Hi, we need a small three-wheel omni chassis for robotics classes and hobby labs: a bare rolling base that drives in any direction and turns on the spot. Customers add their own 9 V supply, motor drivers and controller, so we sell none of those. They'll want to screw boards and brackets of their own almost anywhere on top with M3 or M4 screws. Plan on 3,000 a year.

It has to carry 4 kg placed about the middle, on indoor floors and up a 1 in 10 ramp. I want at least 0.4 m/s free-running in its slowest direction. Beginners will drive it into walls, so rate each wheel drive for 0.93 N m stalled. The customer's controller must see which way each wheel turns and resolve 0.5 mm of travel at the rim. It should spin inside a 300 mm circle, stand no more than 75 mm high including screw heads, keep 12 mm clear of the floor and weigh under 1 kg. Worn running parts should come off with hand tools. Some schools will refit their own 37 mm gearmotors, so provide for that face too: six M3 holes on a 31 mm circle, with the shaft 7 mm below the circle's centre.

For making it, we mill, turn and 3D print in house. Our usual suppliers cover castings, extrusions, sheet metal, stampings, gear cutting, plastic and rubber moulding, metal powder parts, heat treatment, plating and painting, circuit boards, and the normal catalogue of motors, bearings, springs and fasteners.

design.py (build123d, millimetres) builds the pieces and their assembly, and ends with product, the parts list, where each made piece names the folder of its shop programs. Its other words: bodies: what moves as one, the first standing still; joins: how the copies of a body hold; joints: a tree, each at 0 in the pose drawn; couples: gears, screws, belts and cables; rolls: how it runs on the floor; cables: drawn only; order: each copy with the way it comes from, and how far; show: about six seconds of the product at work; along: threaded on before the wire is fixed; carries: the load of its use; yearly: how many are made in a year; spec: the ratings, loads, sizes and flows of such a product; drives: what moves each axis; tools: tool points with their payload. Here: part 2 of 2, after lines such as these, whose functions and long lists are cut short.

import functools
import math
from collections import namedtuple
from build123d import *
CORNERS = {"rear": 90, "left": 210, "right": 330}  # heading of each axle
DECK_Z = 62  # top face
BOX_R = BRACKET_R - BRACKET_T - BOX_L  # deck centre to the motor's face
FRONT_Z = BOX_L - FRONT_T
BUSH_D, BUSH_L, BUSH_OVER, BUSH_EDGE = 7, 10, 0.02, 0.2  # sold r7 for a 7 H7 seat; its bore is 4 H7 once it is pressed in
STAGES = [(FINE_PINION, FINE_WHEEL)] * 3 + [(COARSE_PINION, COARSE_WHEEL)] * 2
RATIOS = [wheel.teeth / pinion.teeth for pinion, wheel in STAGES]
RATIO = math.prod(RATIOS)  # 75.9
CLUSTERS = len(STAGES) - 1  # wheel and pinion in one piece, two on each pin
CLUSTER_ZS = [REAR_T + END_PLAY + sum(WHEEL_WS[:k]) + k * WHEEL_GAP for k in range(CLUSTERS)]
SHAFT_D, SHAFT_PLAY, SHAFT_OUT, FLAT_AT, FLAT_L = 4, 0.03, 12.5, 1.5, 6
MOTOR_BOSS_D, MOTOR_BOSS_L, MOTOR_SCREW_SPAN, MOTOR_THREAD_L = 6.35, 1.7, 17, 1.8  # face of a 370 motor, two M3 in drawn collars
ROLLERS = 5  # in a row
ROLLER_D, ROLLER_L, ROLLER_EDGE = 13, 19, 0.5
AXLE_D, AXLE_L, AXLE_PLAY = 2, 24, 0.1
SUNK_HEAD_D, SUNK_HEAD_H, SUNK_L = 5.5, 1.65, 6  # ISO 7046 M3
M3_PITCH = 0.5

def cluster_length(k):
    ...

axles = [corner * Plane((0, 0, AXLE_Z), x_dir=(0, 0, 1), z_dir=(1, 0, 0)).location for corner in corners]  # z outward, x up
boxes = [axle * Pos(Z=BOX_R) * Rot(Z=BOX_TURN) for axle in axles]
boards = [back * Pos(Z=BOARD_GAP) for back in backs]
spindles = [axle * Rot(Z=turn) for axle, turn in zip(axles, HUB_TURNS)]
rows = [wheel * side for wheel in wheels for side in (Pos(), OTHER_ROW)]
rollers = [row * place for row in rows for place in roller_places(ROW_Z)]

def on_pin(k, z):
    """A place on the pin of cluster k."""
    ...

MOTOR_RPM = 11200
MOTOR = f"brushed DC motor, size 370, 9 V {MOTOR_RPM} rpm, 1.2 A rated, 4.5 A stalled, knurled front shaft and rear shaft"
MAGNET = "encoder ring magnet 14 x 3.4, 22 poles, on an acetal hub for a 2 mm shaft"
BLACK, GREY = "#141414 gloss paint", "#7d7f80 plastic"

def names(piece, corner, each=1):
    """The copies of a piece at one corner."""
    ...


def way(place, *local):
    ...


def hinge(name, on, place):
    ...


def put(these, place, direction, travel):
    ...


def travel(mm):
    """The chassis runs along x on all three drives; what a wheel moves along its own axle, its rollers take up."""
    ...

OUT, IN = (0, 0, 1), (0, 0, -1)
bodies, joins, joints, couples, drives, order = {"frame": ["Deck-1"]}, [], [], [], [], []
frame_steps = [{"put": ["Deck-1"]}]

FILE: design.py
for i, side in enumerate(CORNERS):
    one = lambda piece: f"{piece}-{i + 1}"
    many = lambda piece, each=2: names(piece, i, each)
    box, board, wheel, spindle = boxes[i], boards[i], f"{side} wheel", spindles[i]
    gears = [one("Motor pinion"), *many("Fast cluster"), one("Third cluster"), one("Last cluster"), one("Output shaft")]
    clusters, rotor = [f"{side} cluster {k + 1}" for k in range(CLUSTERS)], f"{side} rotor"
    cores, treads, pins, screws, nuts = (many(piece, 2 * ROLLERS) for piece in ("Roller core", "Roller tread", "Roller pin", "Shell screw", "Shell nut"))

    # the wheel, with its shaft and its ten free rollers
    bodies[wheel] = [*map(one, ("Output shaft", "Clip", "Hub", "Set screw", "Wheel core", "Wheel washer", "Wheel screw")), *many("Wheel shell"), *pins, *screws, *nuts]
    joints.append(hinge(wheel, "frame", axles[i] * Pos(Z=BOX_R + FRONT_Z + BUSH_L / 2)))
    for k, (core, tread) in enumerate(zip(cores, treads)):
        roller = f"{side} roller {k + 1}"
        bodies[roller] = [core, tread]
        joins.append([tread, core, "overmould"])
        joints.append(hinge(roller, wheel, rollers[i * 2 * ROLLERS + k]))
        order.append({"group": roller, "steps": [{"put": [core]}, put([tread], rollers[i * 2 * ROLLERS + k], OUT, ROLLER_L + 1), put([pins[k]], rollers[i * 2 * ROLLERS + k], OUT, AXLE_L)]})

    # the gear train: each cluster follows the one that it drives, and the rotor the first
    bodies[rotor] = [one("Motor rotor"), one("Motor pinion"), one("Encoder magnet"), one("Magnet hub")]
    joints.append(hinge(rotor, "frame", box))
    for k, cluster in enumerate(clusters):
        bodies[cluster] = [gears[k + 1]]
        joints.append(hinge(cluster, "frame", box * on_pin(k, CLUSTER_ZS[k] + cluster_length(k) / 2)))
    axes = [rotor, *clusters, wheel]
    for k in reversed(range(len(STAGES))):
        couples.append({"follows": axes[k], "drive": axes[k + 1], "ratio": -RATIOS[k], "between": gears[k : k + 2]})
    drives.append({"joint": wheel, "by": [one("Motor can"), one("Motor rotor")], "rated": 0.29, "peak": 0.93, "speed": 6 * round(MOTOR_RPM / RATIO), "brake": False})

    joins += [
        [one("Motor pinion"), one("Motor rotor"), "press"],
        [one("Magnet hub"), one("Motor rotor"), "press"],
        [one("Bush"), one("Front plate"), "press"],
        [one("Clip"), one("Output shaft"), "snap"],
        [one("Hub"), one("Wheel core"), "press"],
        *([nut, one("Wheel core"), "press"] for nut in nuts),
        # m6 in a reamed hole, driven in flush, only stands the pins up for assembly; the motor's face and the bracket then shut them in
        *([pin, one("Rear plate"), "press"] for pin in many("Gear pin")),
        *([part, one("Encoder board"), "solder"] for part in [one("Encoder socket"), one("Fuse"), *many("Hall sensor"), *many("Motor brush")]),
        [one("Encoder cap"), one("Encoder board"), "snap"],
    ]

    order += [
        {"group": f"{side} encoder", "steps": [{"put": [one("Encoder board")]}, put([one("Encoder socket"), one("Fuse"), *many("Hall holder")], board, OUT, 10), put(many("Hall sensor"), board, OUT, 14)]},
        {"group": f"{side} output", "steps": [
            {"put": [one("Front plate")]},
            put([one("Bush")], box, IN, 12),
            put([one("Output shaft")], box, IN, 24),
            put([one("Clip")], box, OUT, 10),
        ]},
        {"group": f"{side} rear plate", "steps": [{"put": [one("Rear plate")]}, put(many("Gear pin"), box, OUT, 6)]},
        {"group": f"{side} gearmotor", "steps": [
            {"put": [one("Motor can"), *many("Motor magnet"), one("Motor end cap"), *many("Motor brush"), one("Motor rotor")]},
            put([one("Motor pinion")], box, OUT, 8),
            put([f"@{side} encoder"], board, OUT, 15),
            put([one("Encoder magnet"), one("Magnet hub")], board, OUT, 8),
            put([f"@{side} rear plate"], box, OUT, 10),
            put(many("Motor screw"), box, OUT, 20),
            put([one("Short spacer")], box, OUT, 18),
            *(put([gear], box, OUT, 18) for gear in gears[1:-1]),
            put([one("Long spacer")], box, OUT, 18),
            # the pins are greased before the clusters go on, and the teeth now: 0.5 g of NLGI 2 lithium EP grease in all
            put([one("Sleeve")], box, OUT, 18),
            put([f"@{side} output"], box, OUT, 10),  # the pins enter first, in sight above the sleeve; the shaft is turned until its teeth drop in
            put(many("Gearbox screw"), box, OUT, 25),
            put([one("Encoder cap")], board, OUT, 18),
        ]},
    ]
    steps = [{"put": [one("Wheel core")]}, *(put(nuts[r * ROLLERS:][:ROLLERS], rows[2 * i + r], IN, 12) for r in (0, 1))]
    for r, shell in enumerate(many("Wheel shell")):
        row, five = rows[2 * i + r], range(r * ROLLERS, (r + 1) * ROLLERS)
        steps += [*(put([f"@{side} roller {k + 1}"], row, OUT, 15) for k in five), put([shell], row, OUT, 12), put([screws[k] for k in five], row, OUT, 12)]
    order.append({"group": wheel, "steps": steps})

    # the bare bracket is bolted on first, while a socket reaches its nuts; the gearmotor then rises behind it and moves out through its face
    frame_steps += [
        put([one("Bracket")], Pos(), IN, 30),
        put(many("Deck screw"), Pos(), OUT, 14),
        put(many("Deck nut"), Pos(), IN, 10),
        {"put": [f"@{side} gearmotor"], "path": [way(box, 0, 0, -SHAFT_OUT - 1), [0, 0, -45]]},
        put(many("Mounting screw"), box, OUT, 15),
        put([one("Hub")], box, OUT, 12),
        put([one("Set screw")], spindle, (1, 0, 0), 7),
        put([f"@{wheel}"], box, OUT, 22),
        put([one("Wheel washer")], box, OUT, 8),
        put([one("Wheel screw")], box, OUT, 16),
    ]

product = {
    "name": "Three-wheel omni robot chassis",
    "yearly": 3000,
    "pieces": {
        "Deck": {"folder": "deck", "material": "mild steel S235", "finish": BLACK},
        "Bracket": {"folder": "bracket", "material": "steel DC01", "finish": BLACK},
        "Rear plate": {"folder": "rear_plate", "material": "aluminium 6061-T6", "finish": "nickel"},
        "Front plate": {"folder": "front_plate", "material": "aluminium 6061-T6", "finish": "nickel"},
        "Sleeve": {"folder": "sleeve", "material": "mild steel S235", "finish": "nickel"},
        "Short spacer": {"folder": "short_spacer", "material": "brass C360", "finish": "brass"},
        "Long spacer": {"folder": "long_spacer", "material": "brass C360", "finish": "brass"},
        "Motor pinion": {"folder": "motor_pinion", "material": "brass C360", "finish": "brass"},
        "Fast cluster": {"folder": "fast_cluster", "material": "case-hardening steel 16MnCr5", "finish": "steel"},
        "Third cluster": {"folder": "third_cluster", "material": "case-hardening steel 16MnCr5", "finish": "steel"},
        "Last cluster": {"folder": "last_cluster", "material": "case-hardening steel 16MnCr5", "finish": "steel"},
        "Output shaft": {"folder": "output_shaft", "material": "case-hardening steel 16MnCr5", "finish": "steel"},
        "Encoder board": {"folder": "encoder_board", "material": "FR4", "finish": "black plastic"},
        "Hall holder": {"folder": "hall_holder", "material": "PA6", "finish": "white plastic"},
        "Encoder cap": {"folder": "encoder_cap", "material": "PP", "finish": "black plastic"},
        "Hub": {"folder": "hub", "material": "aluminium 6061-T6", "finish": "aluminium"},
        "Wheel core": {"folder": "wheel_core", "material": "PA6", "finish": GREY},
        "Wheel shell": {"folder": "wheel_shell", "material": "PA6", "finish": GREY},
        "Roller core": {"folder": "roller_core", "material": "PA6", "finish": "black plastic"},
        "Roller tread": {"folder": "roller_tread", "material": "TPE", "finish": "black rubber"},
        "Motor can": {"bought": MOTOR, "material": "steel", "finish": "nickel", "grams": 17, "threads": [
            {"male": False, "d": 3, "pitch": M3_PITCH, "from": [s * MOTOR_SCREW_SPAN / 2, 0, 0], "to": [s * MOTOR_SCREW_SPAN / 2, 0, -MOTOR_THREAD_L]} for s in (-1, 1)]},
        "Motor magnet": {"bought": MOTOR, "material": "ferrite", "finish": "dark grey plastic", "grams": 5.5},
        "Motor end cap": {"bought": MOTOR, "material": "PA6", "finish": "black plastic", "grams": 1.5},
        "Motor brush": {"bought": MOTOR, "material": "phosphor bronze", "finish": "brass", "grams": 0.2},
        "Motor rotor": {"bought": MOTOR, "material": "steel", "finish": "copper", "grams": 19},
        "Encoder socket": {"bought": "JST S8B-PHDSS socket, 2 x 4 ways, 3 A a contact", "material": "PA6", "finish": "white plastic", "grams": 0.4},
        "Fuse": {"bought": "self-resetting polymer fuse, size 1812, 16 V, holds 2 A and trips at 4 A at 23 C", "material": "FR4", "finish": "black plastic", "grams": 0.05},
        "Hall sensor": {"bought": "Hall latch SS41F, TO-92 flat, 4.5 to 24 V, open collector", "material": "epoxy", "finish": "black plastic", "grams": 0.1},
        "Encoder magnet": {"bought": MAGNET, "material": "bonded ferrite", "finish": "black plastic", "grams": 1.6},
        "Magnet hub": {"bought": MAGNET, "material": "acetal (POM)", "finish": "black plastic", "grams": 0.1},
        # its edges bear 8.5 MPa under the rated payload and 13 with the rated torque as well, of the 28 that iron-copper takes running on a hard shaft
        "Bush": {"bought": "flanged sintered iron-copper plain bearing 4 x 7 x 10, flange 9 x 1, oil-filled", "material": "sintered steel", "finish": "steel", "grams": 1.8},
        "Gear pin": {"bought": "hardened dowel pin ISO 8734, 2 x 22, ground m6", "material": "bearing steel 100Cr6", "finish": "steel"},
        "Roller pin": {"bought": "hardened dowel pin ISO 8734, 2 x 24, ground m6", "material": "bearing steel 100Cr6", "finish": "steel"},
        "Clip": {"bought": "circlip DIN 471, 4 x 0.4", "material": "spring steel", "finish": "blackened steel"},
        # the deck's nuts lock themselves; every other screw is set with medium thread locker
        "Deck screw": {"bought": "ISO4762 M4x12", "finish": "stainless steel"},
        "Deck nut": {"bought": "ISO10511 M4"},
        "Mounting screw": {"bought": "ISO7045 M3x8"},
        "Gearbox screw": {"bought": "ISO7045 M2x20"},
        "Motor screw": {"bought": "countersunk cross-recess screw ISO 7046, M3 x 6", "material": "steel", "finish": "zinc steel", "threads": [
            {"male": True, "d": 3, "pitch": M3_PITCH, "from": [0, 0, -SUNK_HEAD_H], "to": [0, 0, -SUNK_L]}]},
        "Set screw": {"bought": "ISO4026 M3x5", "finish": "blackened steel"},
        "Shell screw": {"bought": "ISO7045 M2x8"},
        "Shell nut": {"bought": "ISO4032 M2"},
        "Wheel washer": {"bought": "ISO7089 M3"},
        "Wheel screw": {"bought": "ISO4762 M3x12", "finish": "stainless steel"},  # 0.3 N m at most, as it clamps nylon; the hexagon drives
    },
    "bodies": bodies,
    "joins": joins,
    "joints": joints,
    "couples": couples,
    "drives": drives,
    "tools": [{"on": "Deck-1", "at": [0, 0, DECK_Z], "payload_kg": 4}],
    "carries": [{"on": ["Deck-1"], "newtons": 40}],
    "rolls": {"along": [1, 0, 0], "wheels": [[f"{side} wheel", *names("Roller tread", i, 2 * ROLLERS)] for i, side in enumerate(CORNERS)]},
    "order": order + frame_steps,
    "show": [{"move": travel(mm), "seconds": seconds} for mm, seconds in ((200, 1.5), (-200, 3), (0, 1.5))],
    # Electrics. The kit is sold without cell, controller or harness: it ends at the three eight-way sockets, which face the free room under the deck.
    # Motor rail: 9 V from the owner's three H-bridges; 0.2 A free, 1.2 A rated and 4.5 A at stall for each motor. The bridges limit the current to that, and cut a lasting stall; the fuse on each board stands in for one that doesn't.
    #   Each pole has two 3 A contacts (1 and 2; 7 and 8), and runs straight through the board on both sides to the motor's tab, which is soldered in; from 7 and 8 it passes through the fuse
    # Sensor rail: 5 V, 15 mA a board, from the owner's controller, on contacts 6 and 4. Each board's two Hall latches answer on contacts 3 and 5, 3337 counts a wheel turn.
    # There is no brake and no stop button: the bridges short the motors to brake, and the owner's switch and fuse cut the motor rail.
    "cables": [],
    "spec": {
        "grams": 850,
        "size": [249, 218, 66],
        "volts": 9,
        "loads": [{"on": "Deck-1", "newtons": 40, "way": [0, 0, -1]}, *({"joint": f"{side} wheel", "newton_metres": 0.93} for side in CORNERS)],
    },
}
